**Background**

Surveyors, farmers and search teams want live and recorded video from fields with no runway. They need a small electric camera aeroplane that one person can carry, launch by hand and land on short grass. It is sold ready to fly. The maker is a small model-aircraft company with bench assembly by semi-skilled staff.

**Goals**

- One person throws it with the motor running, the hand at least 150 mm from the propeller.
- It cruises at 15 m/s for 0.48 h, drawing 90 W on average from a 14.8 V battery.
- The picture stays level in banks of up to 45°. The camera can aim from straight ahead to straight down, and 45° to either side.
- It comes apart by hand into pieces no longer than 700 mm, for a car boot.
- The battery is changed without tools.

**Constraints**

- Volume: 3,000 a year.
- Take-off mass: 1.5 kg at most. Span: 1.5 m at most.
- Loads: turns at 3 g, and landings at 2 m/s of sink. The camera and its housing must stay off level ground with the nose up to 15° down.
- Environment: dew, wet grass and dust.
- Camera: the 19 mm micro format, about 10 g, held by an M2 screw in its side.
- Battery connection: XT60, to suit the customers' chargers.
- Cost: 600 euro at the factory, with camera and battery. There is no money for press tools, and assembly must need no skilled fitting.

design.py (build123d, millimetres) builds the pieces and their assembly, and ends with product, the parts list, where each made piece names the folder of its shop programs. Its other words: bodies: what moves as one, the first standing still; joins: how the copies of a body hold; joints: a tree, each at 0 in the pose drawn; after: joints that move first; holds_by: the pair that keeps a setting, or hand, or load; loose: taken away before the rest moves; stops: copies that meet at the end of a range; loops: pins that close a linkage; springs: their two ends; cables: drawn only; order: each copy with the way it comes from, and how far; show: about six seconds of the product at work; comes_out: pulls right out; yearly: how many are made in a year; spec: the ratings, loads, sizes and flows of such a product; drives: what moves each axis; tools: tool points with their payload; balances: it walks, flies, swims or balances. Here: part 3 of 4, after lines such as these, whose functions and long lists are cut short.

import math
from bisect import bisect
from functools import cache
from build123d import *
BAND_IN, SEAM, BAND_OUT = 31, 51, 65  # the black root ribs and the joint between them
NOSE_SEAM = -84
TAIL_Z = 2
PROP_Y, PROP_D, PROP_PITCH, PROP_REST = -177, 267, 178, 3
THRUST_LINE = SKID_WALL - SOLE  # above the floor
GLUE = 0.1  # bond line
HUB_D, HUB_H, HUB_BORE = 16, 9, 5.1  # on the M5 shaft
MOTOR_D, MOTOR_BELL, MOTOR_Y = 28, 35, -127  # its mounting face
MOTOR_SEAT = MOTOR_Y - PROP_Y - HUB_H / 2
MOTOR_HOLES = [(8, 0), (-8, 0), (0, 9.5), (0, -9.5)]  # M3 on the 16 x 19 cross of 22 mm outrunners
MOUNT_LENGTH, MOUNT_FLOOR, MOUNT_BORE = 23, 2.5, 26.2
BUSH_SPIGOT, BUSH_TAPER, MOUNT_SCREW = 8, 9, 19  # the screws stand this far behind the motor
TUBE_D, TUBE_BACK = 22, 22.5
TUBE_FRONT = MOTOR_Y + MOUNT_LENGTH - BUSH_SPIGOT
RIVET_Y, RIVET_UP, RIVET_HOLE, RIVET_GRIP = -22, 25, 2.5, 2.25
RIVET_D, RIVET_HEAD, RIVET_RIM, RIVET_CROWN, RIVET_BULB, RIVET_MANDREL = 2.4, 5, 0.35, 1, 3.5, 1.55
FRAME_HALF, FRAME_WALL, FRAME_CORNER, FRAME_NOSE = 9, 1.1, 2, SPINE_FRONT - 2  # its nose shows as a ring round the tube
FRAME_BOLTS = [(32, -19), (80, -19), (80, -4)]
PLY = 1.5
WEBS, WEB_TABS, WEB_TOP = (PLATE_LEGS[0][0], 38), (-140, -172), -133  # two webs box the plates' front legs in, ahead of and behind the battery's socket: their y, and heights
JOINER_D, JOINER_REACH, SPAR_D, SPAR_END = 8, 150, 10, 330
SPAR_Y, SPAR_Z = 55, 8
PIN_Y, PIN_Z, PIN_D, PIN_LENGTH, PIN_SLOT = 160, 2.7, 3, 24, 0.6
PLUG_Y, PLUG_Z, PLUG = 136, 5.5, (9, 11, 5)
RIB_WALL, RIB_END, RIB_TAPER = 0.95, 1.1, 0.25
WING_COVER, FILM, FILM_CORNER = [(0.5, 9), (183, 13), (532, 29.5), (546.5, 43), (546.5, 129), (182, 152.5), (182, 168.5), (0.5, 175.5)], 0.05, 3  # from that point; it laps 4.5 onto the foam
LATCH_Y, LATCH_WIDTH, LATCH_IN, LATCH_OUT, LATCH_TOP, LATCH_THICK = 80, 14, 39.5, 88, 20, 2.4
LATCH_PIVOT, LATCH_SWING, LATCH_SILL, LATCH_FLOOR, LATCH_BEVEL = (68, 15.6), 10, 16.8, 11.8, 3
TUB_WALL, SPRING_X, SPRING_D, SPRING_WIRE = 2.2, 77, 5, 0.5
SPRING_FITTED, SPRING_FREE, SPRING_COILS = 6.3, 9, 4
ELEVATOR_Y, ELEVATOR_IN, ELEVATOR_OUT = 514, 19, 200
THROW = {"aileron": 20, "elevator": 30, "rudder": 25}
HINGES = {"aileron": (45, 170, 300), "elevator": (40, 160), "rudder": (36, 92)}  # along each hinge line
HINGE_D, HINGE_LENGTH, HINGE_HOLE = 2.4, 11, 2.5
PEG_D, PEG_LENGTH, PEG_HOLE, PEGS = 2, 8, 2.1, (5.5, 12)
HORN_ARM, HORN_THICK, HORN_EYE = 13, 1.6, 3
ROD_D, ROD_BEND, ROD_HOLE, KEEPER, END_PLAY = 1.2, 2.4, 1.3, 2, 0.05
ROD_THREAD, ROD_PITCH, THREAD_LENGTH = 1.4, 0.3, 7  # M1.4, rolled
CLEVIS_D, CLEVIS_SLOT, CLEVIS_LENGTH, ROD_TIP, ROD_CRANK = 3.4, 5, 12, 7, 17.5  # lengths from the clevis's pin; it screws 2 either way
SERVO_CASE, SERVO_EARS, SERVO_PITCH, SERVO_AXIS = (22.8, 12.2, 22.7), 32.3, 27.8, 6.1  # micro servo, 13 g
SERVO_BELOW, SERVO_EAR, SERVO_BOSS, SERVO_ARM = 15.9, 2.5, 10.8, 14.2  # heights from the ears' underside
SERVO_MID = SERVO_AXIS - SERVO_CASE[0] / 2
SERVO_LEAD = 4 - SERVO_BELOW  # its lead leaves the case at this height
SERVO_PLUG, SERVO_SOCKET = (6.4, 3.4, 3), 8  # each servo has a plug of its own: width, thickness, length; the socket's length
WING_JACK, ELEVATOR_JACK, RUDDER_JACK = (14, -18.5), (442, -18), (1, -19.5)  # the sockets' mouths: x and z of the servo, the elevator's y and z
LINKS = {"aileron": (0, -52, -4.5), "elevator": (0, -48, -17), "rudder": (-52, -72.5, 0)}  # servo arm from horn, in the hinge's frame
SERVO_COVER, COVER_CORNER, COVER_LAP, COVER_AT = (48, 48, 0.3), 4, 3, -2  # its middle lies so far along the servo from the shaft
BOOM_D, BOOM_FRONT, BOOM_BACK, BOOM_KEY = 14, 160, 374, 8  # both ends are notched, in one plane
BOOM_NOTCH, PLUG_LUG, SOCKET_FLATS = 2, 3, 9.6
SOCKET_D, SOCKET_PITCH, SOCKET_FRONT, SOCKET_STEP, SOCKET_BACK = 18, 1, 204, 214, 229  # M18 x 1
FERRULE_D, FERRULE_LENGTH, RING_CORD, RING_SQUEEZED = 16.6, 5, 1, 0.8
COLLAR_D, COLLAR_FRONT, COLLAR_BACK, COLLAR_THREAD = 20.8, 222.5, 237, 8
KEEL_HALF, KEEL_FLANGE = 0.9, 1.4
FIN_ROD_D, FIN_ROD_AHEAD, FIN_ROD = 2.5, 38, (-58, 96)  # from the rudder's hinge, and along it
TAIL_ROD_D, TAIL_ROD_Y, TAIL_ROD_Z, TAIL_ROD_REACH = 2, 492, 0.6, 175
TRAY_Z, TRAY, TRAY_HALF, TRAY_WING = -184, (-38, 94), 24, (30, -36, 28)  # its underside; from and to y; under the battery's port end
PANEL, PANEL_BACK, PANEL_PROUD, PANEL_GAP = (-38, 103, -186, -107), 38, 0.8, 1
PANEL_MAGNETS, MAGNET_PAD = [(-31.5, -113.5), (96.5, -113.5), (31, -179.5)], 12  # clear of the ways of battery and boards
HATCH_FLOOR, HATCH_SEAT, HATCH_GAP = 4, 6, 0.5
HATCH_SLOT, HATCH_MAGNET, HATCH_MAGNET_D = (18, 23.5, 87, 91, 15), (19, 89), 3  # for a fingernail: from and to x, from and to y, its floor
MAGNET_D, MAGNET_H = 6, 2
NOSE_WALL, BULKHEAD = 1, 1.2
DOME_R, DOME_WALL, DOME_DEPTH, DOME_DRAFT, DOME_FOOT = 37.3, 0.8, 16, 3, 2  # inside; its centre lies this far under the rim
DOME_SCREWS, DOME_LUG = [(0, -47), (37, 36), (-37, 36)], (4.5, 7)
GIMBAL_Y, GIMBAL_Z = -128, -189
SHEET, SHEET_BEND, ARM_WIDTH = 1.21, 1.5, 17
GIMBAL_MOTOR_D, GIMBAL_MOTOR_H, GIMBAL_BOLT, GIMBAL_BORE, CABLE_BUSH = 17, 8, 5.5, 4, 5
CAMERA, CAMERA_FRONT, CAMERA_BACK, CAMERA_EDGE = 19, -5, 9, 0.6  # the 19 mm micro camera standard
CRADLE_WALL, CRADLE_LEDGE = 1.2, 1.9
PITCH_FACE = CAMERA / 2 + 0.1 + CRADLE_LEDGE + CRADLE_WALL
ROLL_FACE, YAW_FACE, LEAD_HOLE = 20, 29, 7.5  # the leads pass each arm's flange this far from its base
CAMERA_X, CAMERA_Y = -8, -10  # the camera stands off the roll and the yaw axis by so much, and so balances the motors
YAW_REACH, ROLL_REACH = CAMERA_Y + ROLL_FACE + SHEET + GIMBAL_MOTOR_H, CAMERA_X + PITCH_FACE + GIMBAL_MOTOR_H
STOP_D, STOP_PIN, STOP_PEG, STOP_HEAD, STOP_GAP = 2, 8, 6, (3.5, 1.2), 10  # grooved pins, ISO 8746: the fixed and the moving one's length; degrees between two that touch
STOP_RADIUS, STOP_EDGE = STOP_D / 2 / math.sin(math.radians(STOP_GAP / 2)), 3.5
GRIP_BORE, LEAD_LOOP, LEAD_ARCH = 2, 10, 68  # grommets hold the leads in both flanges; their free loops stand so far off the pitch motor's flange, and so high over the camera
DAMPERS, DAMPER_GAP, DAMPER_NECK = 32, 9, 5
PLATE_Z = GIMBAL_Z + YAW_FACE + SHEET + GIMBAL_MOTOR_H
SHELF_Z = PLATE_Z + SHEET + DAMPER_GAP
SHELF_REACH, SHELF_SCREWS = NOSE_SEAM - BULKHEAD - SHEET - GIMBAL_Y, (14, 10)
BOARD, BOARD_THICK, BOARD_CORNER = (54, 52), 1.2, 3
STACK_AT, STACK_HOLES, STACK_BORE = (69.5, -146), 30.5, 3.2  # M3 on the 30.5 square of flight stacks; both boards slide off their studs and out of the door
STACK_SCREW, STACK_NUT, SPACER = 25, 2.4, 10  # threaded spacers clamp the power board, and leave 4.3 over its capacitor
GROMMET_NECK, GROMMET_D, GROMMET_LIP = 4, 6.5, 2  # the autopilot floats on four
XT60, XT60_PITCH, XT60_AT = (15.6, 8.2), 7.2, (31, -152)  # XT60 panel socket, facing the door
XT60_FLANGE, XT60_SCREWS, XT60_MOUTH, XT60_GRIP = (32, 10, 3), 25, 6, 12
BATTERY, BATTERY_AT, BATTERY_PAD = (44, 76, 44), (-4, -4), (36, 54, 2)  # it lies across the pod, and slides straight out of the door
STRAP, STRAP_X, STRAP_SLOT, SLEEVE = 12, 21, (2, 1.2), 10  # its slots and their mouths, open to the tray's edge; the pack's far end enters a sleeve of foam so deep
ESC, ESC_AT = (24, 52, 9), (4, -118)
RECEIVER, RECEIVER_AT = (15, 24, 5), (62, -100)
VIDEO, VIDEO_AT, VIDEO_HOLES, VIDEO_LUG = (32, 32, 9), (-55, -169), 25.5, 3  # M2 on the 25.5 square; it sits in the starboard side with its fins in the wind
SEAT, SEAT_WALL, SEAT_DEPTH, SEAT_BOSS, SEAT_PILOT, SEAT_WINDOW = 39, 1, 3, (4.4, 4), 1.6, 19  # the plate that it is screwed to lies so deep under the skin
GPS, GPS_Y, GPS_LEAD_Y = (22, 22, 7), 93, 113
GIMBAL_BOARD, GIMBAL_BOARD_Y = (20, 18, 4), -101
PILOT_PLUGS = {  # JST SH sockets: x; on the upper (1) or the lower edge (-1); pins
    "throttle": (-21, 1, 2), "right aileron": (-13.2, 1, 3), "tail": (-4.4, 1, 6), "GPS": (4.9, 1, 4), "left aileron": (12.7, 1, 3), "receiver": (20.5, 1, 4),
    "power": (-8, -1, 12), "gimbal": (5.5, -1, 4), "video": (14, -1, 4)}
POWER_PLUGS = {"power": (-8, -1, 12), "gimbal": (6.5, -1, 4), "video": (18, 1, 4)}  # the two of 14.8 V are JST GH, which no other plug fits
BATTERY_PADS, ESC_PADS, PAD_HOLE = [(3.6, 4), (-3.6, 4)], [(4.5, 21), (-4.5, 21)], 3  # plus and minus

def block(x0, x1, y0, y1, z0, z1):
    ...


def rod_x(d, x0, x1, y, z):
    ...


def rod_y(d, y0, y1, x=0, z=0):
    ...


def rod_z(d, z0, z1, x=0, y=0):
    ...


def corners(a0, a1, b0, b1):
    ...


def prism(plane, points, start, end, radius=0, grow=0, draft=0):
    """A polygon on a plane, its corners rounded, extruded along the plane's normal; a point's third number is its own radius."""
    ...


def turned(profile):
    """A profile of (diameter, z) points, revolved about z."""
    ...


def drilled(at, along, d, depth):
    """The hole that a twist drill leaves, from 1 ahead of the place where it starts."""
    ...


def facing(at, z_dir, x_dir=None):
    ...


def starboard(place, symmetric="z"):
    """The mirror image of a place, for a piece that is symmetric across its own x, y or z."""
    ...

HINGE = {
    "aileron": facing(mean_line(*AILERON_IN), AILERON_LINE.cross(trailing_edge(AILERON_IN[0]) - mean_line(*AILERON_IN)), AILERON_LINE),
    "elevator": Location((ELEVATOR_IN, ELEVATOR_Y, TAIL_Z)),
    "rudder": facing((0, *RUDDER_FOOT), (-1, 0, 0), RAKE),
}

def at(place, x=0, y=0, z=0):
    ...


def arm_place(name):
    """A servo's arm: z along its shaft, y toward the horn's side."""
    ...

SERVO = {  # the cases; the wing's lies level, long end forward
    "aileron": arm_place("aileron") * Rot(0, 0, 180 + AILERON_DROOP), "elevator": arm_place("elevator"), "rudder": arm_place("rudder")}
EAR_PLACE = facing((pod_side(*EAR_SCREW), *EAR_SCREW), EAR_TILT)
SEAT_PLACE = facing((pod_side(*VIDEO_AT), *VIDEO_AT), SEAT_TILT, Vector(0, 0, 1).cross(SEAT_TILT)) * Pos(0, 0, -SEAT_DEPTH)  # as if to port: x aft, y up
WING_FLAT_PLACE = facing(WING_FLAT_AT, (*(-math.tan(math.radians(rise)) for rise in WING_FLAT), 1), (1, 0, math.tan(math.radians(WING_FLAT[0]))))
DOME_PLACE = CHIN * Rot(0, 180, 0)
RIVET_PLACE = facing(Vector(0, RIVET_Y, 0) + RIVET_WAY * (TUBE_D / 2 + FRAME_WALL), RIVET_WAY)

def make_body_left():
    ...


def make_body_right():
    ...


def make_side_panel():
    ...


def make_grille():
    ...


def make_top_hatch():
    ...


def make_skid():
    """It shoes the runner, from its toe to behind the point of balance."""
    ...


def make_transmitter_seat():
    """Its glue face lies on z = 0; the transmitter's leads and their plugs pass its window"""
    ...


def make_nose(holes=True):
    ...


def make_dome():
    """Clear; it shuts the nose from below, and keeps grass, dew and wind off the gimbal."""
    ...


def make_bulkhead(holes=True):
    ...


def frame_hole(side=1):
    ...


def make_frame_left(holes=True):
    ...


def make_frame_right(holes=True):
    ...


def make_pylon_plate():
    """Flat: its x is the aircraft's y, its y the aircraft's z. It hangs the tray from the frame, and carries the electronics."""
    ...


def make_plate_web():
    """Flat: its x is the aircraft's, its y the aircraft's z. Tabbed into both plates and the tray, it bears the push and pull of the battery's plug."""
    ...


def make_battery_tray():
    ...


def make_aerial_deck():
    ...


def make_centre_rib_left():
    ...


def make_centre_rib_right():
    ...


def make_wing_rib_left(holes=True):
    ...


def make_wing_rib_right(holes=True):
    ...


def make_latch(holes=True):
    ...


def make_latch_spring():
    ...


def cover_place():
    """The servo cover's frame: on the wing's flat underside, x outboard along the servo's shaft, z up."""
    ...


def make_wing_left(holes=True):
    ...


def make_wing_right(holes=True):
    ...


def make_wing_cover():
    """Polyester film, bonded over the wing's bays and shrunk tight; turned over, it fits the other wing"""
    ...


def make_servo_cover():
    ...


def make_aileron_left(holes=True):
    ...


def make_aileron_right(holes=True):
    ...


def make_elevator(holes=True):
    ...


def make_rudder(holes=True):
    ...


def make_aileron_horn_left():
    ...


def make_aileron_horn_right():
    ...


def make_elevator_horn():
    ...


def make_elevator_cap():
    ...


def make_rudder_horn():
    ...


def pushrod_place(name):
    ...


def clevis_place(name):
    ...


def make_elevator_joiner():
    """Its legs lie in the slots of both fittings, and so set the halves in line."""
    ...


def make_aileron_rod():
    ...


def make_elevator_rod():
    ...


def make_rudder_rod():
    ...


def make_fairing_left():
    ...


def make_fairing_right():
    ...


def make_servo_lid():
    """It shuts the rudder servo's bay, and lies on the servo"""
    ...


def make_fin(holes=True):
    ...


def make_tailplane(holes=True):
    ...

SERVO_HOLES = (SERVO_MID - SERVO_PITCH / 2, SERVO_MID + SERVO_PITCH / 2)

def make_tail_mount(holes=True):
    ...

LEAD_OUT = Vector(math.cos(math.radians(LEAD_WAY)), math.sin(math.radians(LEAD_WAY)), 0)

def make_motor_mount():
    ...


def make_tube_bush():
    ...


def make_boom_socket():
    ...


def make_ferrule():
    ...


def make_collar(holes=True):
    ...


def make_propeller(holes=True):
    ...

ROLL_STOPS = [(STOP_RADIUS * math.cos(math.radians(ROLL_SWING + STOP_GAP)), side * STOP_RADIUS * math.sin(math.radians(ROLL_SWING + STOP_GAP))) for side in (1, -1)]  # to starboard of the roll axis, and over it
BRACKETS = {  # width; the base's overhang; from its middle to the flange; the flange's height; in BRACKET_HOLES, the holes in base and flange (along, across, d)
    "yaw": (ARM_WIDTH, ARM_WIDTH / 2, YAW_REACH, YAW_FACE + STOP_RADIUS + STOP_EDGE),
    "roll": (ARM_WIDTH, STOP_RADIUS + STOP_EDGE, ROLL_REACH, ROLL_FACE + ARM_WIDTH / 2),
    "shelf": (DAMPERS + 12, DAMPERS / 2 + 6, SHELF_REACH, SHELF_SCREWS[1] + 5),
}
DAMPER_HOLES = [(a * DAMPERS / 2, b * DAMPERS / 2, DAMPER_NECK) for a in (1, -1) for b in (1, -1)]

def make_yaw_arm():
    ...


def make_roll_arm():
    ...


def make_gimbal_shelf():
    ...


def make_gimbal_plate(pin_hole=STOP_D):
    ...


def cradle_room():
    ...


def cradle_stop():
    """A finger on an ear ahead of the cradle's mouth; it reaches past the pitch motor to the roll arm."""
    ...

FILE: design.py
def cradle_holes():
    far = -CAMERA / 2 - 2
    return [((far, 0, 0), (1, 0, 0), 2.2, 4), ((PITCH_FACE, 0, 0), (-1, 0, 0), GIMBAL_BORE, 3),
            *[hole for z in (GIMBAL_BOLT, -GIMBAL_BOLT) for hole in (((far, 0, z), (1, 0, 0), 4.4, 4), ((PITCH_FACE, 0, z), (-1, 0, 0), 2.2, 3))]]


def make_cradle(holes=True):
    half = CAMERA / 2 + 0.1 + CRADLE_WALL
    across = Plane((0, 0, 0), x_dir=(1, 0, 0), z_dir=(0, 1, 0))
    with BuildPart() as cradle:
        add(prism(across, corners(-half - 0.05, PITCH_FACE + 0.05, -half - 0.05, half + 0.05), CAMERA_FRONT, CAMERA_BACK + CRADLE_WALL, draft=0.6))
        fillet(cradle.edges() - cradle.edges().group_by(Axis.Y)[0], 1.5 * CRADLE_WALL)
        add(cradle_room(), mode=Mode.SUBTRACT)
        add(rod_y(10, 0, 20), mode=Mode.SUBTRACT)  # cools the camera
        add(cradle_stop())
        if holes:
            add([drilled(*hole) for hole in cradle_holes()], mode=Mode.SUBTRACT)
    return cradle.part


# ---- Circuit boards ----
def stack_board(bore, holes=()):
    with BuildPart() as board:
        with BuildSketch():
            RectangleRounded(*BOARD, BOARD_CORNER)
            with GridLocations(STACK_HOLES, STACK_HOLES, 2, 2):
                Circle(bore / 2, mode=Mode.SUBTRACT)
            for x, y, d in holes:
                with Locations((x, y)):
                    Circle(d / 2, mode=Mode.SUBTRACT)
        extrude(amount=BOARD_THICK)
    return board.part


def make_power_board():
    return stack_board(STACK_BORE, [(x, y, PAD_HOLE) for x, y in BATTERY_PADS + ESC_PADS])


def make_autopilot():
    return stack_board(GROMMET_NECK)


# ---- Bought parts ----
def make_tube(d, bore, length):
    with BuildPart() as tube:
        with BuildSketch():
            Circle(d / 2)
            if bore:
                Circle(bore / 2, mode=Mode.SUBTRACT)
        extrude(amount=length)
    return tube.part


def make_forward_tube():
    with BuildPart() as tube:
        add(rod_y(TUBE_D, TUBE_FRONT, TUBE_BACK))
        add(rod_y(TUBE_D - 2, TUBE_FRONT, TUBE_BACK), mode=Mode.SUBTRACT)
        add(rod_x(2.2, -20, 20, MOTOR_Y + MOUNT_SCREW, 0), mode=Mode.SUBTRACT)  # the tips of the mount's screws key it
        add([drilled(*frame_hole(side)) for side in (1, -1)], mode=Mode.SUBTRACT)
    return tube.part

def make_boom():
    with BuildPart() as boom:
        add(rod_y(BOOM_D, BOOM_FRONT, BOOM_BACK))
        add(rod_y(BOOM_D - 2, BOOM_FRONT, BOOM_BACK), mode=Mode.SUBTRACT)
        add([block(-10, 10, *notch, -BOOM_NOTCH / 2, BOOM_NOTCH / 2) for notch in ((BOOM_FRONT, BOOM_FRONT + BOOM_KEY + PLUG_LUG), (BOOM_BACK - BOOM_KEY, BOOM_BACK))], mode=Mode.SUBTRACT)
    return boom.part


def make_motor_base():
    with BuildPart() as base:
        add(turned([(0, 0), (MOTOR_D - 2, 0), (MOTOR_D, 1), (MOTOR_D, 4), (9, 4), (9, MOTOR_BELL - 4), (0, MOTOR_BELL - 4)]))
        Hole(2.55)  # the shaft runs in two shielded ball bearings
        add([rod_z(3, -1, 5, x, y) for x, y in MOTOR_HOLES], mode=Mode.SUBTRACT)
        with PolarLocations(MOTOR_D / 2, 2, 80):
            with Locations((0, 0, 3)):
                Box(3, 14, 2.2, mode=Mode.SUBTRACT)  # cooling slots
    return base.part


def make_motor_windings():
    with BuildPart() as stator:
        add(turned([(9, 6), (20, 6), (20, 10), (22, 10), (22, 26), (20, 26), (20, MOTOR_BELL - 4), (9, MOTOR_BELL - 4)]))
        with PolarLocations(9.5, 12):
            Box(6, 0.9, 2 * MOTOR_BELL, mode=Mode.SUBTRACT)
    return stator.part


def make_motor_bell():
    with BuildPart() as bell:
        add(turned([(0, 1), (5, 1), (5, MOTOR_BELL - 3.95), (12, MOTOR_BELL - 3.95), (12, MOTOR_BELL - 2), (22.5, MOTOR_BELL - 2), (22.5, 4.5), (MOTOR_D, 4.5), (MOTOR_D, MOTOR_BELL - 2), (MOTOR_D - 3, MOTOR_BELL),
                    (15, MOTOR_BELL), (15, MOTOR_BELL + 2), (12, MOTOR_BELL + 3), (12, MOTOR_SEAT), (5, MOTOR_SEAT), (5, MOTOR_SEAT + 17.5), (4, MOTOR_SEAT + 18), (0, MOTOR_SEAT + 18)]))
        with BuildSketch(Plane.XY.offset(MOTOR_BELL - 2)):
            with PolarLocations(9.5, 6):
                RectangleRounded(3.4, 6.5, 1.2)
        extrude(amount=3, mode=Mode.SUBTRACT)  # air windows
    return bell.part


def make_servo_case():
    """Its ears lie on z = 0, its shaft is the z axis, and its lead leaves at +x."""
    length, width, height = SERVO_CASE
    with BuildPart() as case:
        add(prism(Plane.XY, corners(SERVO_AXIS - length, SERVO_AXIS, -width / 2, width / 2), -SERVO_BELOW, height - SERVO_BELOW, 0.6))
        add(prism(Plane.XY, corners(SERVO_MID - SERVO_EARS / 2, SERVO_MID + SERVO_EARS / 2, -width / 2, width / 2), 0, SERVO_EAR, 1))
        add([rod_z(11.6, 0, SERVO_BOSS), rod_z(5.6, 0, SERVO_BOSS, -6.6)])
        add([rod_z(4.9, SERVO_BOSS - 2, 20), *[rod_z(2.05, -1, 4, x) for x in SERVO_HOLES]], mode=Mode.SUBTRACT)
    return case.part


def make_servo_output():
    return turned([(0, SERVO_BOSS - 2), (4.8, SERVO_BOSS - 2), (4.8, SERVO_BOSS + 3), (0, SERVO_BOSS + 3)])


def make_servo_arm():
    """The servo's own horn, cut off behind the hole that is used."""
    low, top = SERVO_ARM - HORN_THICK / 2, SERVO_ARM + HORN_THICK / 2
    with BuildPart() as arm:
        add(prism(Plane.XY, [(-2.8, 0), (2.8, 0), (2, HORN_ARM + 2.4, 1.8), (-2, HORN_ARM + 2.4, 1.8)], low, top))
        add([rod_z(7.2, SERVO_BOSS + 0.5, top), rod_z(3.6, top, top + 1)])  # hub, and the head of its screw
        add([rod_z(4.8, 0, SERVO_BOSS + 3), *[rod_z(ROD_HOLE, 0, 20, 0, HORN_ARM - 2.5 * k) for k in range(3)]], mode=Mode.SUBTRACT)
    return arm.part


def make_clevis():
    """Its pin lies along x, tight in both cheeks, and its tapped barrel toward -y. On the horn it cannot turn, and so keeps its setting."""
    half, slot = CLEVIS_D / 2, HORN_THICK / 2 + END_PLAY
    with BuildPart() as clevis:
        add([rod_y(CLEVIS_D - 0.2, -CLEVIS_LENGTH, -CLEVIS_SLOT), prism(Plane.YZ, corners(-CLEVIS_SLOT - 2, half, -half, half), -half, half, half - 0.1)])
        add([block(-slot, slot, -CLEVIS_SLOT, 5, -5, 5), rod_y(ROD_THREAD, -CLEVIS_LENGTH, 0), rod_x(ROD_D - 0.04, -5, 5, 0, 0)], mode=Mode.SUBTRACT)
    return clevis.part


def make_clevis_pin():
    return rod_x(ROD_D, -CLEVIS_D / 2, CLEVIS_D / 2, 0, 0)


def hinge_stem(way):
    with BuildPart() as stem:
        Sphere(HINGE_D / 2 - 0.02)
        add(Plane((0, 0, 0), z_dir=(0, way, 0)).location * turned([(0, 0), (HINGE_D, 0), (HINGE_D, HINGE_LENGTH - 1), (1.4, HINGE_LENGTH), (0, HINGE_LENGTH)]))
    return stem.part


def make_hinge_fork():
    with BuildPart() as fork:
        add(hinge_stem(-1))
        add(block(-0.45, 0.45, -1.3, 2, -2, 2), mode=Mode.SUBTRACT)
        add(rod_x(0.6, -0.6, 0.6, 0, 0))
    return fork.part


def make_hinge_tongue():
    with BuildPart() as tongue:
        add(hinge_stem(1))
        add([block(0.42, 2, -2, 1.35, -2, 2), block(-2, -0.42, -2, 1.35, -2, 2), rod_x(0.66, -1, 1, 0, 0)], mode=Mode.SUBTRACT)
    return tongue.part


def make_gimbal_stator():
    with BuildPart() as stator:
        add(turned([(5.06, 0), (GIMBAL_MOTOR_D, 0), (GIMBAL_MOTOR_D, 2), (14.4, 2), (14.4, 4.7), (5.06, 4.7)]))
        add([rod_z(2, -1, 3.6, 0, y) for y in (GIMBAL_BOLT, -GIMBAL_BOLT)], mode=Mode.SUBTRACT)
    return stator.part


def make_gimbal_rotor():
    top = GIMBAL_MOTOR_H
    with BuildPart() as rotor:
        add(turned([(GIMBAL_BORE, 0.3), (5, 0.3), (5, 4.75), (14.7, 4.75), (14.7, 2.2), (GIMBAL_MOTOR_D, 2.2), (GIMBAL_MOTOR_D, top - 0.5), (GIMBAL_MOTOR_D - 1, top), (GIMBAL_BORE, top)]))
        add([rod_z(2, 4.75, top + 1, 0, y) for y in (GIMBAL_BOLT, -GIMBAL_BOLT)], mode=Mode.SUBTRACT)
    return rotor.part


def make_cable_bush():
    """Lines a hole in the gimbal's sheet; its flange stands on z = 0."""
    return turned([(GIMBAL_BORE, -SHEET), (CABLE_BUSH, -SHEET), (CABLE_BUSH, 0), (6.5, 0), (6.5, 0.5), (GIMBAL_BORE + 0.6, 0.5), (GIMBAL_BORE, 0.2)])


def make_lead_grip():
    """A split grommet that squeezes the leads; the sheet lies under z = 0."""
    return turned([(GRIP_BORE, -SHEET - 1), (6.5, -SHEET - 1), (6.5, -SHEET), (CABLE_BUSH, -SHEET), (CABLE_BUSH, 0), (6.5, 0), (6.5, 1), (GRIP_BORE, 1)])


def make_stop_pin(length):
    """Its ridges bite into the sheet under its head."""
    head, height = STOP_HEAD
    return turned([(0, -length), (STOP_D - 0.5, -length), (STOP_D, 0.6 - length), (STOP_D, -SHEET), (STOP_D + 0.08, -SHEET), (STOP_D + 0.08, 0), (head, 0), (head - 0.8, 0.7 * height), (head / 3, height), (0, height)])


def make_camera():
    half = CAMERA / 2
    with BuildPart() as camera:
        add(block(-half, half, CAMERA_FRONT, CAMERA_BACK, -half, half))
        fillet(camera.edges() - camera.edges().group_by(Axis.Y)[0], CAMERA_EDGE)
        add(facing((0, CAMERA_FRONT, 0), (0, -1, 0)) * turned([(0, 0), (10, 0), (10, 3), (12, 4), (12, 8.5), (10, 8.5), (9, 7.5), (0, 8.3)]))  # lens
        add(rod_x(2, -half, 3.5 - half, 0, 0), mode=Mode.SUBTRACT)
    return camera.part


def make_damper():
    low, high = SHEET, SHEET + DAMPER_GAP
    return turned([(2.5, -1.5), (6, -1.5), (7.5, 0), (DAMPER_NECK, 0), (DAMPER_NECK, low), (8, low), (10, low + 3), (10, high - 3), (8, high), (DAMPER_NECK, high), (DAMPER_NECK, high + SHEET),
                   (7.5, high + SHEET), (6, high + SHEET + 1.5), (2.5, high + SHEET + 1.5)])


def make_module(size, radius=1.0):
    """A cased or sleeved electronic unit, standing on z = 0."""
    with BuildPart() as module:
        Box(*size, align=(Align.CENTER, Align.CENTER, Align.MIN))
        fillet(module.edges().filter_by(Axis.Y), radius)
    return module.part


def make_receiver():
    with BuildPart() as receiver:
        add(make_module(RECEIVER))
        add(rod_y(1.8, -RECEIVER[1] / 2 - 31, -RECEIVER[1] / 2, -5, 2.5))  # aerial, a quarter wave
    return receiver.part


def make_video_transmitter():
    """Its fins run along x, its aerial stands along y, and its leads are plugged into its back."""
    with BuildPart() as unit:
        add(make_module(VIDEO))
        with Locations((0, 0, VIDEO[2])):
            with GridLocations(0, 3.6, 1, 5):
                Box(VIDEO[0], 2, 2 * (VIDEO[2] - 5), mode=Mode.SUBTRACT)  # cooling fins
        with GridLocations(VIDEO_HOLES, VIDEO_HOLES, 2, 2):
            Cylinder(1.1, 2 * VIDEO[2], mode=Mode.SUBTRACT)
            with Locations((0, 0, VIDEO_LUG)):
                Cylinder(2.3, VIDEO[2], align=(Align.CENTER, Align.CENTER, Align.MIN), mode=Mode.SUBTRACT)
        add([rod_y(3, VIDEO[1] / 2 - 1, VIDEO[1] / 2 + 5, 0, 6), rod_y(5, VIDEO[1] / 2 + 5, VIDEO[1] / 2 + 33, 0, 6)])  # aerial
    return unit.part


def make_gps():
    with BuildPart() as gps:
        add(make_module((*GPS[:2], 3), 0.5))
        add(prism(Plane.XY, corners(-9, 9, -9, 9), 3, GPS[2], 2))  # ceramic patch
    return gps.part


def make_strap(size, lift, width, radius):
    """Round a unit of that size, which stands so high over the tray, and round the tray."""
    half, top = size[0] / 2, lift + size[2]
    with BuildPart() as strap:
        add(prism(Plane.XZ, [(-half - 1, -PLY - 1, 1), (half + 1, -PLY - 1, 1), (half + 1, top + 1, radius + 1), (-half - 1, top + 1, radius + 1)], -width / 2, width / 2))
        add(prism(Plane.XZ, [(-half, -PLY), (half, -PLY), (half, top, radius), (-half, top, radius)], -width, width), mode=Mode.SUBTRACT)
    return strap.part


def make_grommet():
    """The board's underside lies on z = 0."""
    top = BOARD_THICK + GROMMET_LIP
    return turned([(3, -GROMMET_LIP), (GROMMET_D, -GROMMET_LIP), (GROMMET_D, 0), (GROMMET_NECK, 0), (GROMMET_NECK, BOARD_THICK), (GROMMET_D, BOARD_THICK), (GROMMET_D - 1, top), (3, top)])


def xt60_outline(inset):
    x, y = XT60[0] / 2 - inset, XT60[1] / 2 - inset
    return [(-x, -y), (x - 2.5, -y), (x, 2.5 - y), (x, y - 2.5), (x - 2.5, y), (-x, y)]


def make_battery_socket():
    """Its flange lies under z = 0, behind the plate."""
    length, width, thick = XT60_FLANGE
    with BuildPart() as socket:
        add([prism(Plane.XY, xt60_outline(0), -thick - 2, XT60_MOUTH), prism(Plane.XY, corners(-length / 2, length / 2, -width / 2, width / 2), -thick, 0, 3)])
        add(prism(Plane.XY, xt60_outline(0.8), XT60_MOUTH - 7.5, XT60_MOUTH), mode=Mode.SUBTRACT)
        for side in (1, -1):
            add(rod_z(4.3, -thick - 6, -thick - 2, side * XT60_PITCH / 2))  # solder cup
            add(rod_z(2.5, -thick, 0, side * XT60_SCREWS / 2), mode=Mode.SUBTRACT)
    return socket.part


def make_battery_plug():
    with BuildPart() as plug:
        add([prism(Plane.XY, xt60_outline(0), XT60_MOUTH, XT60_MOUTH + XT60_GRIP), prism(Plane.XY, xt60_outline(0.82), XT60_MOUTH - 7.4, XT60_MOUTH)])
    return plug.part


def make_root_plug():
    with BuildPart() as plug:
        add(block(0, PLUG[0], -PLUG[1] / 2, PLUG[1] / 2, -PLUG[2] / 2, PLUG[2] / 2))
        add([rod_x(1, -4, 0, 2.54 * k, 0) for k in (-1, 0, 1)])
    return plug.part


def make_root_socket():
    with BuildPart() as socket:
        add(block(-PLUG[0], 0, -PLUG[1] / 2, PLUG[1] / 2, -PLUG[2] / 2, PLUG[2] / 2))
        add([rod_x(1.1, -5, 0, 2.54 * k, 0) for k in (-1, 0, 1)], mode=Mode.SUBTRACT)
    return socket.part


def make_servo_plug():
    with BuildPart() as plug:
        Box(*SERVO_PLUG, align=(Align.CENTER, Align.CENTER, Align.MIN))
        add([rod_z(0.6, -3, 0, 2 * k) for k in (-1, 0, 1)])
    return plug.part


def make_servo_socket():
    with BuildPart() as socket:
        Box(*SERVO_PLUG[:2], SERVO_SOCKET, align=(Align.CENTER, Align.CENTER, Align.MAX))
        add([rod_z(0.7, -4, 0, 2 * k) for k in (-1, 0, 1)], mode=Mode.SUBTRACT)
    return socket.part


def make_tail_plug():
    """Two lugs in the boom's notches clock it."""
    with BuildPart() as plug:
        add(turned([(0, -4), (6.4, -4), (7, -3.5), (7, 0), (BOOM_D - 2.1, 0), (BOOM_D - 2.1, 14), (0, 14)]))
        add(block(0.3 - BOOM_D / 2, BOOM_D / 2 - 0.3, 0.05 - BOOM_NOTCH / 2, BOOM_NOTCH / 2 - 0.05, BOOM_KEY, BOOM_KEY + PLUG_LUG))
    return plug.part


def make_tail_socket():
    """Two flats clock it in the frame; its mouth clears the plug, so that the frame alone bears the boom."""
    with BuildPart() as socket:
        add(turned([(0, -10), (11, -10), (11, 0), (8.2, 0), (7.6, -0.5), (7.6, -4.5), (0, -4.5)]))
        add(block(-SOCKET_FLATS / 2, SOCKET_FLATS / 2, -9, 9, -10, 0), mode=Mode.INTERSECT)
    return socket.part


def make_battery_pad():
    return prism(Plane.XY, corners(-BATTERY_PAD[0] / 2, BATTERY_PAD[0] / 2, -BATTERY_PAD[1] / 2, BATTERY_PAD[1] / 2), 0, BATTERY_PAD[2], 3)


def make_collar_ring():
    """Squeezed between ferrule and collar, it keeps the collar from shaking loose"""
    with BuildPart() as ring:
        Torus((BOOM_D + RING_CORD) / 2, RING_CORD / 2)
    return ring.part


def make_rivet():
    """As set through frame and tube."""
    bore, back = RIVET_MANDREL / 2, -RIVET_GRIP
    with BuildPart() as body:
        with BuildSketch(Plane.XZ):
            with BuildLine():
                Polyline((RIVET_HEAD / 2, RIVET_RIM), (RIVET_HEAD / 2, 0), (RIVET_D / 2, 0), (RIVET_D / 2, back))
                Spline((RIVET_D / 2, back), (RIVET_BULB / 2, back - 0.4 * RIVET_D), (0.54 * RIVET_D, back - RIVET_D), tangents=((1, 0), (-0.2, -1)))  # swollen by the mandrel
                Polyline((0.54 * RIVET_D, back - RIVET_D), (bore, back - RIVET_D), (bore, RIVET_CROWN))
                ThreePointArc((bore, RIVET_CROWN), (0.32 * RIVET_HEAD, RIVET_RIM + 0.72 * (RIVET_CROWN - RIVET_RIM)), (RIVET_HEAD / 2, RIVET_RIM))
            make_face()
        revolve(axis=Axis.Z)
    return body.part


def make_rivet_mandrel():
    top, tail = 0.3 * RIVET_CROWN, -RIVET_GRIP - RIVET_D
    with BuildPart() as mandrel:
        with Locations((0, 0, (top + tail) / 2)):
            Cylinder(RIVET_MANDREL / 2, top - tail)  # broken off inside the head
        with Locations((0, 0, tail - 0.2 * RIVET_D)):
            Cylinder(0.46 * RIVET_D, 0.4 * RIVET_D)
        fillet(mandrel.edges().group_by(Axis.Z)[0], 0.25 * RIVET_D)
    return mandrel.part


def make_screw(d, length, head, height, socket=0.0, pointed=False):
    """With a hexagon socket of that size, or a cross recess."""
    tip = (0.4, 0.8 * d) if pointed else (0.77 * d, 0.12 * d)
    crown = (0.91 * head, 0.9 * height) if height == d else (0.6 * head, 0.45 * height)
    with BuildPart() as screw:
        add(turned([(0, -length), (tip[0], -length), (d, tip[1] - length), (d, 0), (head, 0), (head, crown[1]), (crown[0], height), (0, height)]))
        with BuildSketch(Plane.XY.offset(height)):
            if socket:
                RegularPolygon(socket / 2, 6, major_radius=False)
            else:
                Rectangle(d, d / 4)
                Rectangle(d / 4, d)
        extrude(amount=-0.55 * height, mode=Mode.SUBTRACT)
    return screw.part


def make_nut(d, flats, height, collar=0.0):
    with BuildPart() as nut:
        with BuildSketch():
            RegularPolygon(flats / 2, 6, major_radius=False)
        extrude(amount=height)
        if collar:
            add(rod_z(flats - 0.5, height, height + collar))
        Hole(d / 2)
    return nut.part


# ---- Places ----
AIR = Pos(0, 0, THRUST_LINE)
X, Y, Z = Vector(1, 0, 0), Vector(0, 1, 0), Vector(0, 0, 1)
MOTOR_PLACE = facing((0, MOTOR_Y, 0), -Y, X)
PROP_PLACE = facing((0, PROP_Y, 0), -Y, X) * Rot(0, 0, -PROP_REST)
GIMBAL = Pos(0, GIMBAL_Y, GIMBAL_Z)
CAMERA_PLACE = GIMBAL * Pos(CAMERA_X, CAMERA_Y, 0)
GIMBAL_MOTORS = [facing((0, GIMBAL_Y, PLATE_Z), -Z, Y), GIMBAL * facing((0, YAW_REACH, 0), -Y, X), GIMBAL * facing((ROLL_REACH, CAMERA_Y, 0), -X, Y)]
SURFACES = [("left aileron", "aileron", 1), ("right aileron", "aileron", -1), ("elevator", "elevator", -1), ("rudder", "rudder", 1)]
PLATE_FACE, TRAY_TOP = FRAME_HALF + PLY, TRAY_Z + PLY
STACK = facing((PLATE_FACE, *STACK_AT), X, Y)  # upright on the port plate, behind the door
POWER_PLACE, PILOT_PLACE = STACK * Pos(0, 0, STACK_NUT), STACK * Pos(0, 0, STACK_NUT + BOARD_THICK + SPACER + GROMMET_LIP)
STACK_POSTS = [Pos(a * STACK_HOLES / 2, b * STACK_HOLES / 2) for a in (1, -1) for b in (1, -1)]
XT60_PLACE = facing((FRAME_HALF, *XT60_AT), X, Z)
SOCKET_SCREWS = [XT60_PLACE * Pos(side * XT60_SCREWS / 2, 0, PLY) for side in (1, -1)]
BATTERY_PLACE = Pos(*BATTERY_AT, TRAY_TOP + BATTERY_PAD[2]) * Rot(0, 0, 90)


def aft(y):
    return facing((0, y, 0), Y, X)


def on_side(side, place, symmetric="x"):
    return place if side > 0 else starboard(place, symmetric)


def pair(place, symmetric="x"):
    return [place, starboard(place, symmetric)]


def rod_ends(name):
    """The pushrod's two pivots: on the face of the servo's arm that its keeper bears on, and in the horn."""
    along, ahead, low = LINKS[name]
    return [HINGE[name] * facing(point, -X, Z) for point in ((along - END_PLAY, ahead, low - HORN_ARM), (HORN_THICK / 2, 0, -HORN_ARM))]


KEEPERS = [*[on_side(side, rod_ends(name)[0]) for _, name, side in SURFACES], rod_ends("rudder")[0] * Pos(0, 0, -HORN_THICK - 2 * END_PLAY - KEEPER)]
CLEVISES = [on_side(side, clevis_place(name)) for _, name, side in SURFACES]
HINGE_POINTS = [on_side(side, HINGE[name] * Pos(x, 0, 0)) for name, side in (("aileron", 1), ("aileron", -1), ("elevator", 1), ("elevator", -1), ("rudder", 1)) for x in HINGES[name]]
GIMBAL_SCREWS = [motor * place for motor, hub in zip(GIMBAL_MOTORS, (SHEET, SHEET, CRADLE_WALL)) for y in (GIMBAL_BOLT, -GIMBAL_BOLT)
                 for place in (facing((0, y, -SHEET), -Z), Pos(0, y, GIMBAL_MOTOR_H + hub))]
CABLE_BUSHES = [motor * place for motor in GIMBAL_MOTORS for place in (facing((0, 0, -SHEET), -Z), Pos(0, 0, GIMBAL_MOTOR_H + SHEET))][:-1]
LEAD_GRIPS = [motor * facing((BRACKETS[arm][2] + SHEET, 0, GIMBAL_MOTOR_H + SHEET + LEAD_HOLE), X) for motor, arm in zip(GIMBAL_MOTORS, ("yaw", "roll"))]
STOP_PINS = [Pos(0, GIMBAL_Y - STOP_RADIUS, PLATE_Z + SHEET), *[GIMBAL * facing((-x, YAW_REACH + SHEET, z), Y) for x, z in ROLL_STOPS]]
STOP_PEGS = [motor * Pos(side * STOP_RADIUS, 0, GIMBAL_MOTOR_H + SHEET) for motor, side in zip(GIMBAL_MOTORS, (1, -1))]
MAGNETS = [facing((x, y, z), X) for x in (PANEL_BACK - MAGNET_H, PANEL_BACK) for y, z in PANEL_MAGNETS]
HATCH_MAGNETS = [Pos(side * HATCH_MAGNET[0], HATCH_MAGNET[1], z) for z in (HATCH_FLOOR, HATCH_SEAT) for side in (1, -1)]
MOUNT_SCREWS = pair(facing((MOTOR_D / 2, MOTOR_Y + MOUNT_SCREW, 0), X))
NOSE_SCREWS = [*pair(EAR_PLACE), *pair(facing((SHELF_SCREWS[0], NOSE_SEAM - BULKHEAD - SHEET, SHELF_Z + SHEET + SHELF_SCREWS[1]), -Y)), *[DOME_PLACE * Pos(x, y, DOME_WALL) for x, y in DOME_SCREWS]]
SERVO_SCREWS = [starboard(SERVO["elevator"] * Pos(SERVO_HOLES[0], 0, SERVO_EAR), "x")]
KEEL_SIDE = -KEEL_HALF - SERVO_PLUG[1] / 2 - GLUE / 2  # both of the tail's sockets lie on the keel's starboard face
JACKS = [*pair(SERVO["aileron"] * facing((WING_JACK[0], 0, WING_JACK[1]), Z, Y)), facing((KEEL_SIDE, *ELEVATOR_JACK), Y, Z), SERVO["rudder"] * facing((RUDDER_JACK[0], KEEL_SIDE, RUDDER_JACK[1]), X, Z)]
VIDEO_SEAT = starboard(SEAT_PLACE, "x")
VIDEO_PLACE = VIDEO_SEAT * Pos(0, 0, SEAT_WALL)
VIDEO_SCREWS = [VIDEO_PLACE * Pos(a * VIDEO_HOLES / 2, b * VIDEO_HOLES / 2, VIDEO_LUG) for a in (1, -1) for b in (1, -1)]


def copies(part, places):
    return [AIR * place * part for place in places]


if __name__ == "__main__":
    assembly = Compound(children=[
        AIR * make_body_right(),  # Body right-1
        AIR * make_body_left(),  # Body left-1
        AIR * make_top_hatch(),  # Top hatch-1
        AIR * make_side_panel(),  # Side panel-1
        AIR * make_grille(),  # Grille-1
        AIR * make_skid(),  # Skid-1
        AIR * make_nose(),  # Nose-1
        AIR * make_bulkhead(),  # Bulkhead-1
        AIR * DOME_PLACE * make_dome(),  # Dome-1
        AIR * make_frame_left(),  # Frame left-1
        AIR * make_frame_right(),  # Frame right-1
        *copies(make_pylon_plate(), [Plane.YZ.offset(x).location for x in (FRAME_HALF, -FRAME_HALF - PLY)]),  # Pylon plate
        *copies(make_screw(2.5, 25, 4.5, 2.5, 2), [facing((FRAME_HALF + PLY, y, z), X) for y, z in FRAME_BOLTS]),  # Frame bolt
        *copies(make_nut(2.5, 5, 2, 0.75), [facing((-FRAME_HALF - PLY, y, z), -X) for y, z in FRAME_BOLTS]),  # Frame nut
        *copies(make_plate_web(), [Plane.XZ.offset(-y - PLY).location for y in WEBS]),  # Plate web
        AIR * Pos(0, 0, TRAY_Z) * make_battery_tray(),  # Battery tray-1
        AIR * Pos(0, 0, HATCH_FLOOR) * make_aerial_deck(),  # Aerial deck-1
        *copies(make_tube(MAGNET_D, 0, MAGNET_H), MAGNETS),  # Magnet
        *copies(make_tube(HATCH_MAGNET_D, 0, MAGNET_H), HATCH_MAGNETS),  # Hatch magnet
        AIR * make_forward_tube(),  # Forward tube-1
        AIR * aft(TUBE_FRONT) * make_tube_bush(),  # Tube bush-1
        AIR * aft(MOTOR_Y) * make_motor_mount(),  # Motor mount-1
        AIR * MOTOR_PLACE * make_motor_base(),  # Motor base-1
        AIR * MOTOR_PLACE * make_motor_windings(),  # Motor windings-1
        AIR * MOTOR_PLACE * make_motor_bell(),  # Motor bell-1
        *copies(make_screw(3, 6, 5.7, 1.65, 2), [aft(MOTOR_Y) * Pos(x, y, MOUNT_FLOOR) for x, y in MOTOR_HOLES]),  # Motor screw
        AIR * PROP_PLACE * make_propeller(),  # Propeller-1
        AIR * PROP_PLACE * Pos(0, 0, HUB_H / 2) * make_tube(10, 5.3, 1),  # Propeller washer-1
        AIR * PROP_PLACE * Pos(0, 0, HUB_H / 2 + 1) * make_nut(5, 8, 4.7, 1.5),  # Propeller nut-1
        *copies(make_screw(2, 4, 4, 1.6), MOUNT_SCREWS),  # Mount screw
        *copies(make_rivet(), pair(RIVET_PLACE)),  # Rivet
        *copies(make_rivet_mandrel(), pair(RIVET_PLACE)),  # Rivet mandrel
        *copies(make_screw(2.2, 6.5, 4.2, 1.8, pointed=True), NOSE_SCREWS),  # Nose screw
        *copies(make_screw(2, 8, 3.8, 1.6, pointed=True), SERVO_SCREWS),  # Servo screw
        AIR * facing((-JOINER_REACH, SPAR_Y, SPAR_Z), X) * make_tube(JOINER_D, JOINER_D - 2, 2 * JOINER_REACH),  # Joiner-1
        AIR * make_centre_rib_left(),  # Centre rib left-1
        AIR * make_centre_rib_right(),  # Centre rib right-1
        *copies(make_root_socket(), pair(Pos(SEAM, PLUG_Y, PLUG_Z), "z")),  # Root socket
        AIR * make_wing_left(),  # Wing left-1
        AIR * make_wing_right(),  # Wing right-1
        AIR * make_wing_rib_left(),  # Wing rib left-1
        AIR * make_wing_rib_right(),  # Wing rib right-1
        *copies(make_wing_cover(), [WING_FLAT_PLACE, starboard(WING_FLAT_PLACE * Pos(0, 0, -FILM))]),  # Wing cover
        *copies(make_tube(SPAR_D, JOINER_D + GLUE, SPAR_END - SEAM - RIB_END), pair(facing((SEAM + RIB_END, SPAR_Y, SPAR_Z), X))),  # Spar
        *copies(make_tube(PIN_D, 0, PIN_LENGTH), pair(facing((SEAM - PIN_LENGTH / 2, PIN_Y, PIN_Z), X))),  # Rear pin
        *copies(make_root_plug(), pair(Pos(SEAM, PLUG_Y, PLUG_Z), "z")),  # Root plug
        *copies(make_latch(), [Location(), Pos(0, 2 * LATCH_Y, 0) * Rot(0, 0, 180)]),  # Latch
        *copies(make_latch_spring(), pair(Pos(SPRING_X, LATCH_Y, LATCH_TOP - LATCH_THICK - SPRING_FITTED))),  # Latch spring
        *copies(make_tube(2, 0, 18), pair(facing((LATCH_PIVOT[0], LATCH_Y - 9, LATCH_PIVOT[1]), Y))),  # Latch pin
        *copies(make_servo_cover(), [cover_place() * Pos(0, 0, -FILM - SERVO_COVER[2]), starboard(cover_place() * Pos(0, 0, -FILM))]),  # Servo cover
        AIR * HINGE["aileron"] * make_aileron_left(),  # Aileron left-1
        AIR * starboard(HINGE["aileron"], "x") * make_aileron_right(),  # Aileron right-1
        AIR * HINGE["aileron"] * make_aileron_horn_left(),  # Aileron horn left-1
        AIR * starboard(HINGE["aileron"], "x") * make_aileron_horn_right(),  # Aileron horn right-1
        *copies(make_aileron_rod(), pair(pushrod_place("aileron"), "z")),  # Aileron rod
        *copies(make_servo_case(), [on_side(side, SERVO[name], "y") for _, name, side in SURFACES]),  # Servo case
        *copies(make_servo_output(), [on_side(side, arm_place(name)) for _, name, side in SURFACES]),  # Servo output
        *copies(make_servo_arm(), [on_side(side, arm_place(name)) for _, name, side in SURFACES]),  # Servo arm
        *copies(make_servo_socket(), JACKS),  # Servo socket
        *copies(make_servo_plug(), JACKS),  # Servo plug
        *copies(make_tube(3, ROD_D, KEEPER), KEEPERS),  # Keeper
        *copies(make_clevis(), CLEVISES),  # Clevis
        *copies(make_clevis_pin(), CLEVISES),  # Clevis pin
        *copies(make_hinge_fork(), HINGE_POINTS),  # Hinge fork
        *copies(make_hinge_tongue(), HINGE_POINTS),  # Hinge tongue
        AIR * aft(SOCKET_FRONT) * make_boom_socket(),  # Boom socket-1
        AIR * aft(BOOM_FRONT) * make_tail_socket(),  # Tail socket-1
        AIR * aft(BOOM_FRONT) * make_tail_plug(),  # Tail plug-1
        AIR * make_boom(),  # Boom-1
        AIR * aft(SOCKET_BACK) * make_ferrule(),  # Ferrule-1
        AIR * aft(SOCKET_BACK + FERRULE_LENGTH + RING_SQUEEZED / 2) * make_collar_ring(),  # Collar ring-1
        AIR * aft(COLLAR_FRONT) * make_collar(),  # Collar-1
        AIR * make_tail_mount(),  # Tail mount-1
        AIR * make_fairing_left(),  # Fairing left-1
        AIR * make_fairing_right(),  # Fairing right-1
        AIR * make_servo_lid(),  # Servo lid-1
        AIR * make_tailplane(),  # Tailplane-1

        AIR * facing((-TAIL_ROD_REACH, TAIL_ROD_Y, TAIL_ROD_Z), X) * make_tube(TAIL_ROD_D, 0, 2 * TAIL_ROD_REACH),  # Tailplane rod-1
        AIR * make_fin(),  # Fin-1
        AIR * HINGE["rudder"] * facing((FIN_ROD[0], -FIN_ROD_AHEAD, 0), X) * make_tube(FIN_ROD_D, 0, FIN_ROD[1] - FIN_ROD[0]),  # Fin rod-1
        *copies(make_elevator(), pair(HINGE["elevator"], "z")),  # Elevator
        AIR * starboard(HINGE["elevator"], "x") * make_elevator_horn(),  # Elevator horn-1
        AIR * HINGE["elevator"] * make_elevator_cap(),  # Elevator cap-1
        AIR * Pos(0, ELEVATOR_Y + PEGS[0], TAIL_Z) * make_elevator_joiner(),  # Elevator joiner-1
        AIR * starboard(pushrod_place("elevator")) * make_elevator_rod(),  # Elevator rod-1
        AIR * HINGE["rudder"] * make_rudder(),  # Rudder-1
        AIR * HINGE["rudder"] * make_rudder_horn(),  # Rudder horn-1
        AIR * pushrod_place("rudder") * make_rudder_rod(),  # Rudder rod-1
        AIR * facing((0, GIMBAL_Y, SHELF_Z), Z, Y) * make_gimbal_shelf(),  # Gimbal shelf-1
        *copies(make_damper(), [Pos(x, GIMBAL_Y + y, PLATE_Z) for x, y, _ in DAMPER_HOLES]),  # Damper
        AIR * facing((0, GIMBAL_Y, PLATE_Z), Z, Y) * make_gimbal_plate(),  # Gimbal plate-1
        *copies(make_gimbal_stator(), GIMBAL_MOTORS),  # Gimbal stator
        *copies(make_gimbal_rotor(), GIMBAL_MOTORS),  # Gimbal rotor
        AIR * GIMBAL_MOTORS[0] * Pos(0, 0, GIMBAL_MOTOR_H) * make_yaw_arm(),  # Yaw arm-1
        AIR * GIMBAL_MOTORS[1] * Pos(0, 0, GIMBAL_MOTOR_H) * make_roll_arm(),  # Roll arm-1
        *copies(make_cable_bush(), CABLE_BUSHES),  # Cable bush
        *copies(make_lead_grip(), LEAD_GRIPS),  # Lead grip
        *copies(make_stop_pin(STOP_PIN), STOP_PINS),  # Stop pin
        *copies(make_stop_pin(STOP_PEG), STOP_PEGS),  # Stop peg
        AIR * CAMERA_PLACE * make_cradle(),  # Cradle-1
        AIR * CAMERA_PLACE * make_camera(),  # Camera-1
        *copies(make_screw(2, 4, 4, 1.6), [*GIMBAL_SCREWS, CAMERA_PLACE * facing((-CAMERA / 2 - 0.1 - CRADLE_WALL, 0, 0), -X)]),  # Gimbal screw
        AIR * Pos(0, GIMBAL_BOARD_Y, SHELF_Z + SHEET) * make_module(GIMBAL_BOARD),  # Gimbal controller-1
        AIR * POWER_PLACE * make_power_board(),  # Power board-1
        AIR * PILOT_PLACE * make_autopilot(),  # Autopilot-1
        *copies(make_screw(3, STACK_SCREW, 5.7, 1.65, 2), [STACK * post * facing((0, 0, -PLY), -Z) for post in STACK_POSTS]),  # Stack screw
        *copies(make_nut(3, 5.5, STACK_NUT), [STACK * post for post in STACK_POSTS]),  # Stack nut
        *copies(make_nut(3, 5.5, SPACER), [POWER_PLACE * post * Pos(0, 0, BOARD_THICK) for post in STACK_POSTS]),  # Spacer
        *copies(make_grommet(), [PILOT_PLACE * post for post in STACK_POSTS]),  # Grommet
        *copies(make_nut(3, 5.5, 2.4, 1.6), [PILOT_PLACE * post * Pos(0, 0, BOARD_THICK + GROMMET_LIP) for post in STACK_POSTS]),  # Lock nut
        AIR * XT60_PLACE * make_battery_socket(),  # Battery socket-1
        *copies(make_screw(2.5, 4, 5, 2.1), SOCKET_SCREWS),  # Socket screw
        AIR * XT60_PLACE * make_battery_plug(),  # Battery plug-1
        AIR * Pos((TRAY_WING[0] - TRAY_HALF) / 2, BATTERY_AT[1], TRAY_TOP) * Rot(0, 0, 90) * make_battery_pad(),  # Battery pad-1
        AIR * BATTERY_PLACE * make_module(BATTERY, 8),  # Battery-1
        AIR * Pos(STRAP_X, BATTERY_AT[1], TRAY_TOP) * Rot(0, 0, 90) * make_strap(BATTERY, BATTERY_PAD[2], STRAP, 8),  # Battery strap-1
        AIR * facing((PLATE_FACE, *ESC_AT), X, Z) * make_module(ESC, 2),  # Speed controller-1
        AIR * facing((PLATE_FACE, *RECEIVER_AT), X, Z) * make_receiver(),  # Receiver-1
        AIR * VIDEO_SEAT * make_transmitter_seat(),  # Transmitter seat-1
        AIR * VIDEO_PLACE * make_video_transmitter(),  # Video transmitter-1
        *copies(make_screw(2, 8, 3.8, 1.6, pointed=True), VIDEO_SCREWS),  # Transmitter screw
        AIR * Pos(0, GPS_Y, HATCH_SEAT) * make_gps(),  # GPS-1
    ])


# ---- The product ----
def up(point):
    """A point of the aircraft in the product's frame."""
    return [round(v, 3) for v in Vector(point) + Z * THRUST_LINE]


def way(vector):
    return [round(v, 5) for v in Vector(vector).normalized()]


def names(piece, *numbers):
    return [f"{piece}-{n}" for n in numbers]


def made(name, material, finish, **more):
    return {name: {"folder": name.lower().replace(" ", "_"), "material": material, "finish": finish, **more}}


def bought(name, what, material, finish, grams, **more):
    return {name: {"bought": what, "material": material, "finish": finish, "grams": grams, **more}}


def thread(male, d, pitch, start, end):
    return {"male": male, "d": d, "pitch": pitch, "from": list(start), "to": list(end)}


def put(copy, direction=None, travel=30, **more):
    step = {"put": [copy] if isinstance(copy, str) else copy, **more}
    return step | ({"from": way(direction), "travel": travel} if direction else {})


def group(name, *steps):
    return {"group": name, "steps": list(steps)}


def cable(d, finish, body, *stops):
    """A lead through its corner points, each rounded to a little over three diameters; a name among the points changes the body that carries it."""
    points, bodies = [], []
    for stop in stops:
        if isinstance(stop, str):
            body = stop
        else:
            points.append(Vector(stop))
            bodies.append(body)
    legs = [(b - a).normalized() for a, b in zip(points, points[1:])]
    through = [[bodies[0], up(points[0]), way(legs[0])]]
    for k, (before, after) in enumerate(zip(legs, legs[1:]), 1):
        reach = 3.15 * d * math.tan(math.radians(before.get_angle(after)) / 2)
        through += [[bodies[k], up(points[k] - before * reach), way(before)], [bodies[k], up(points[k] + after * reach), way(after)]]
    return {"d": d, "finish": finish + " rubber", "through": through + [[bodies[-1], up(points[-1]), way(legs[-1])]]}


def servo_lead(body, abreast, *points):
    """Minus, plus and signal, side by side."""
    return [cable(0.9, colour, body, *(Vector(point) + abreast * (0.9 * k) for point in points)) for k, colour in enumerate(("brown", "red", "orange"), -1)]


def socket(board, name, out):
    """The mouth of a board's socket, and a point so far out from it."""
    place, (x, edge, _) = (POWER_PLACE, POWER_PLUGS[name]) if board == "power" else (PILOT_PLACE, PILOT_PLUGS[name])
    return [at(place, x, edge * (BOARD[1] / 2 + reach), BOARD_THICK + 1.5) for reach in (0, out)]


def across(start, x):
    """From a socket, and on between the plates to that x."""
    return [*start, (x, start[-1].Y, start[-1].Z)]


def up_the_pylon(name, x):
    return [*across(socket("pilot", name, 11), x), (x, 68, -60), (x, 68, -11.5), (x, 94, -11.5)]


def over_the_battery(start, lane, z):
    """From a socket through the plates, up behind the battery's wires, and forward along the plates' starboard side."""
    level, behind = start[-1].Z, STACK_AT[0] + 16
    rise = [(lane, behind, level + 12), (lane, behind, z)] if level < STACK_AT[1] else [(lane, 44, z)]
    return [*start, (lane, 50 - lane, level), *rise, (lane, -36, z)]


def to_the_gimbal(board, out, lane, x, z):
    return [*over_the_battery(socket(board, "gimbal", out), lane, z), (x, -76, z), (x, GIMBAL_BOARD_Y, z), (x, GIMBAL_BOARD_Y, GIMBAL_BOARD_TOP)]


def into_the_transmitter(x, y):
    return [at(VIDEO_PLACE, x, y, z) for z in (-20, 0)]


def to_the_transmitter(board, out, lane, x):
    return [*over_the_battery(socket(board, "video", out), lane, -124), *into_the_transmitter(x, 0)]


def battery_wire(z, pad, out):
    """From a cup of the battery's socket to the power board, in a loop to starboard that lets the board come off its studs and out of the door."""
    end = at(POWER_PLACE, *pad)
    return [at(XT60_PLACE, z, 0, -XT60_FLANGE[2] - 6), (-out, XT60_AT[0], XT60_AT[1] + z), (-out, end.Y, end.Z), end]


def motor_lead(k):
    """Out of the side of the motor's base, into the mount's window, along the tube and down the pylon to the speed controller."""
    aside, lane, z = LEAD_OUT.cross(Z) * 2.7 * (k - 1), 2.8 * k - 4.2, ESC_AT[1] - 5 + 5 * k
    loop = [at(aft(MOTOR_Y), *(LEAD_OUT * radius + aside + Z * behind)) for radius, behind in ((MOTOR_D / 2, -3), (21, 4), (4, 16), (4, 40))]
    return [*loop, (lane, -40, 2 * k - 2), (lane, 43, 2 * k - 2), (lane, 43, -99), (lane, ESC_FRONT - 16 + 3 * k, -99), (ESC_X, ESC_FRONT - 16 + 3 * k, z), (ESC_X, ESC_FRONT, z)]


def wing_lead(side):
    """From the root's plug to the servo's socket."""
    return [(side * x, y, z) for x, y, z in [(SEAM + PLUG[0], PLUG_Y, PLUG_Z), (120, PLUG_Y, PLUG_Z), *[at(JACKS[0], z=-SERVO_SOCKET - run) for run in (8, 0)]]]


def pigtail(k, *corners):
    """A servo's own lead, from its case through these corners, given in the servo's frame, to its plug."""
    _, name, side = SURFACES[k - 1]
    case = on_side(side, SERVO[name], "y")
    return [*[at(case, *point) for point in ((SERVO_AXIS, 0, SERVO_LEAD), *corners)], at(JACKS[k - 1], z=SERVO_PLUG[2])]


def tail_lead(x, z, cross):
    """Along the boom, past the rudder servo to port, and at that y over the keel."""
    return [(x, BOOM_FRONT + 14, z + 2), (x, 379, z + 2), (8.5, 388, z), (8.5, cross, z), (KEEL_SIDE, cross, z)]


def in_gimbal(*points):
    return [p if isinstance(p, str) else at(GIMBAL, *p) for p in points]


def over_the_shelf(x, y, lane):
    """From the controller in an arch, which shares the twist of the yaw axis, to the place x, y in its shaft."""
    top = LEAD_ARCH + y
    return [(lane, GIMBAL_BOARD_FRONT, GIMBAL_BOARD_Z), (lane, GIMBAL_BOARD_FRONT - 5, GIMBAL_BOARD_Z), (lane, GIMBAL_BOARD_FRONT - 5, top), (x, y, top)]


def to_the_roll_arm(x, y):
    """Down the yaw shaft, under the yaw arm and through the grip in its flange, and forward through the roll shaft; x and y are the lead's place in the bundle."""
    under, hole, behind = YAW_FACE - 3.5 + y, YAW_FACE - LEAD_HOLE + y, YAW_REACH + SHEET + 4.5
    return ["gimbal yaw", (x, y, under), (x, YAW_REACH - 7.5, under), (x, YAW_REACH - 2.8, hole), (x, behind + y, hole), (x, behind + y, -y), "gimbal roll", (x, CAMERA_Y + ROLL_FACE - 3.4, -y)]


def to_the_camera(x, y):
    """On behind the cradle's sweep, through the grip in the roll arm's flange, and in a loop to the pitch shaft."""
    hole, loop = CAMERA_Y + ROLL_FACE - LEAD_HOLE, ROLL_REACH + SHEET + LEAD_LOOP
    return [*to_the_roll_arm(x, y), (ROLL_REACH - 7.5, CAMERA_Y + ROLL_FACE - 3.4, -y), (ROLL_REACH - 2.5, hole, -y), (loop, hole, -y), (loop, CAMERA_Y, -y), "gimbal pitch", (CAMERA_X + CAMERA / 2, CAMERA_Y, -y)]


def axis_of(place):
    return Plane(place).x_dir


def keepers(k):
    return names("Keeper", *range(k, k + 1 + (SURFACES[k - 1][1] == "rudder")))


def linkage(k, joint, name, side):
    """Servo arm, pushrod and horn make a parallelogram, so the surface turns as far as the servo."""
    on, hinge = ("airframe", "left wing", "right wing")[side if name == "aileron" else 0], on_side(side, HINGE[name])
    axis, ends, throw = way(axis_of(hinge)), [on_side(side, end).position for end in rod_ends(name)], [-THROW[name], THROW[name]]
    return {
        "bodies": {f"{joint} arm": [f"Servo output-{k}", f"Servo arm-{k}"], f"{joint} rod": [RODS[k - 1], f"Clevis-{k}", f"Clevis pin-{k}", *keepers(k)]},
        "joints": [{"name": joint, "type": "hinge", "on": on, "moves": joint, "at": up(hinge.position), "axis": axis, "range": throw},
                   {"name": f"{joint} servo", "type": "hinge", "on": on, "moves": f"{joint} arm", "at": up(on_side(side, arm_place(name)).position), "axis": axis},
                   {"name": f"{joint} rod", "type": "hinge", "on": f"{joint} arm", "moves": f"{joint} rod", "at": up(ends[0]), "axis": axis}],
        "loop": {"between": [f"{joint} rod", joint], "at": up(ends[1]), "axis": axis},
        "drive": {"joint": joint, "by": [f"Servo case-{k}", f"Servo output-{k}"], "rated": 0.06, "peak": 0.18, "speed": 600},  # the servo turns its arm's joint, one to one with this
    }


def fit_pushrod(k):
    """The rod is hooked into the servo's arm; its clevis is turned to length, swung onto the horn and pinned."""
    joint, name, side = SURFACES[k - 1]
    hinge, (outer, *inner) = on_side(side, HINGE[name]), keepers(k)
    along, out = axis_of(hinge) * side, -Plane(hinge).z_dir
    return [group(f"{joint} rod", put(RODS[k - 1]), put(f"Clevis-{k}", Plane(CLEVISES[k - 1]).y_dir, 8), *[put(keeper, -along, 8) for keeper in inner]),
            put(f"@{joint} rod", along, 8, turn={"at": up(KEEPERS[k - 1].position), "axis": way(axis_of(hinge)), "angle": -12}),
            put(outer, path=[list(along * -3), list(out * 15)]), put(f"Clevis pin-{k}", along, 4)]


def fit_hinges(*numbers):
    return [put([f"Hinge fork-{n}", f"Hinge tongue-{n}"], -Plane(HINGE_POINTS[n - 1]).y_dir, 15) for n in numbers]
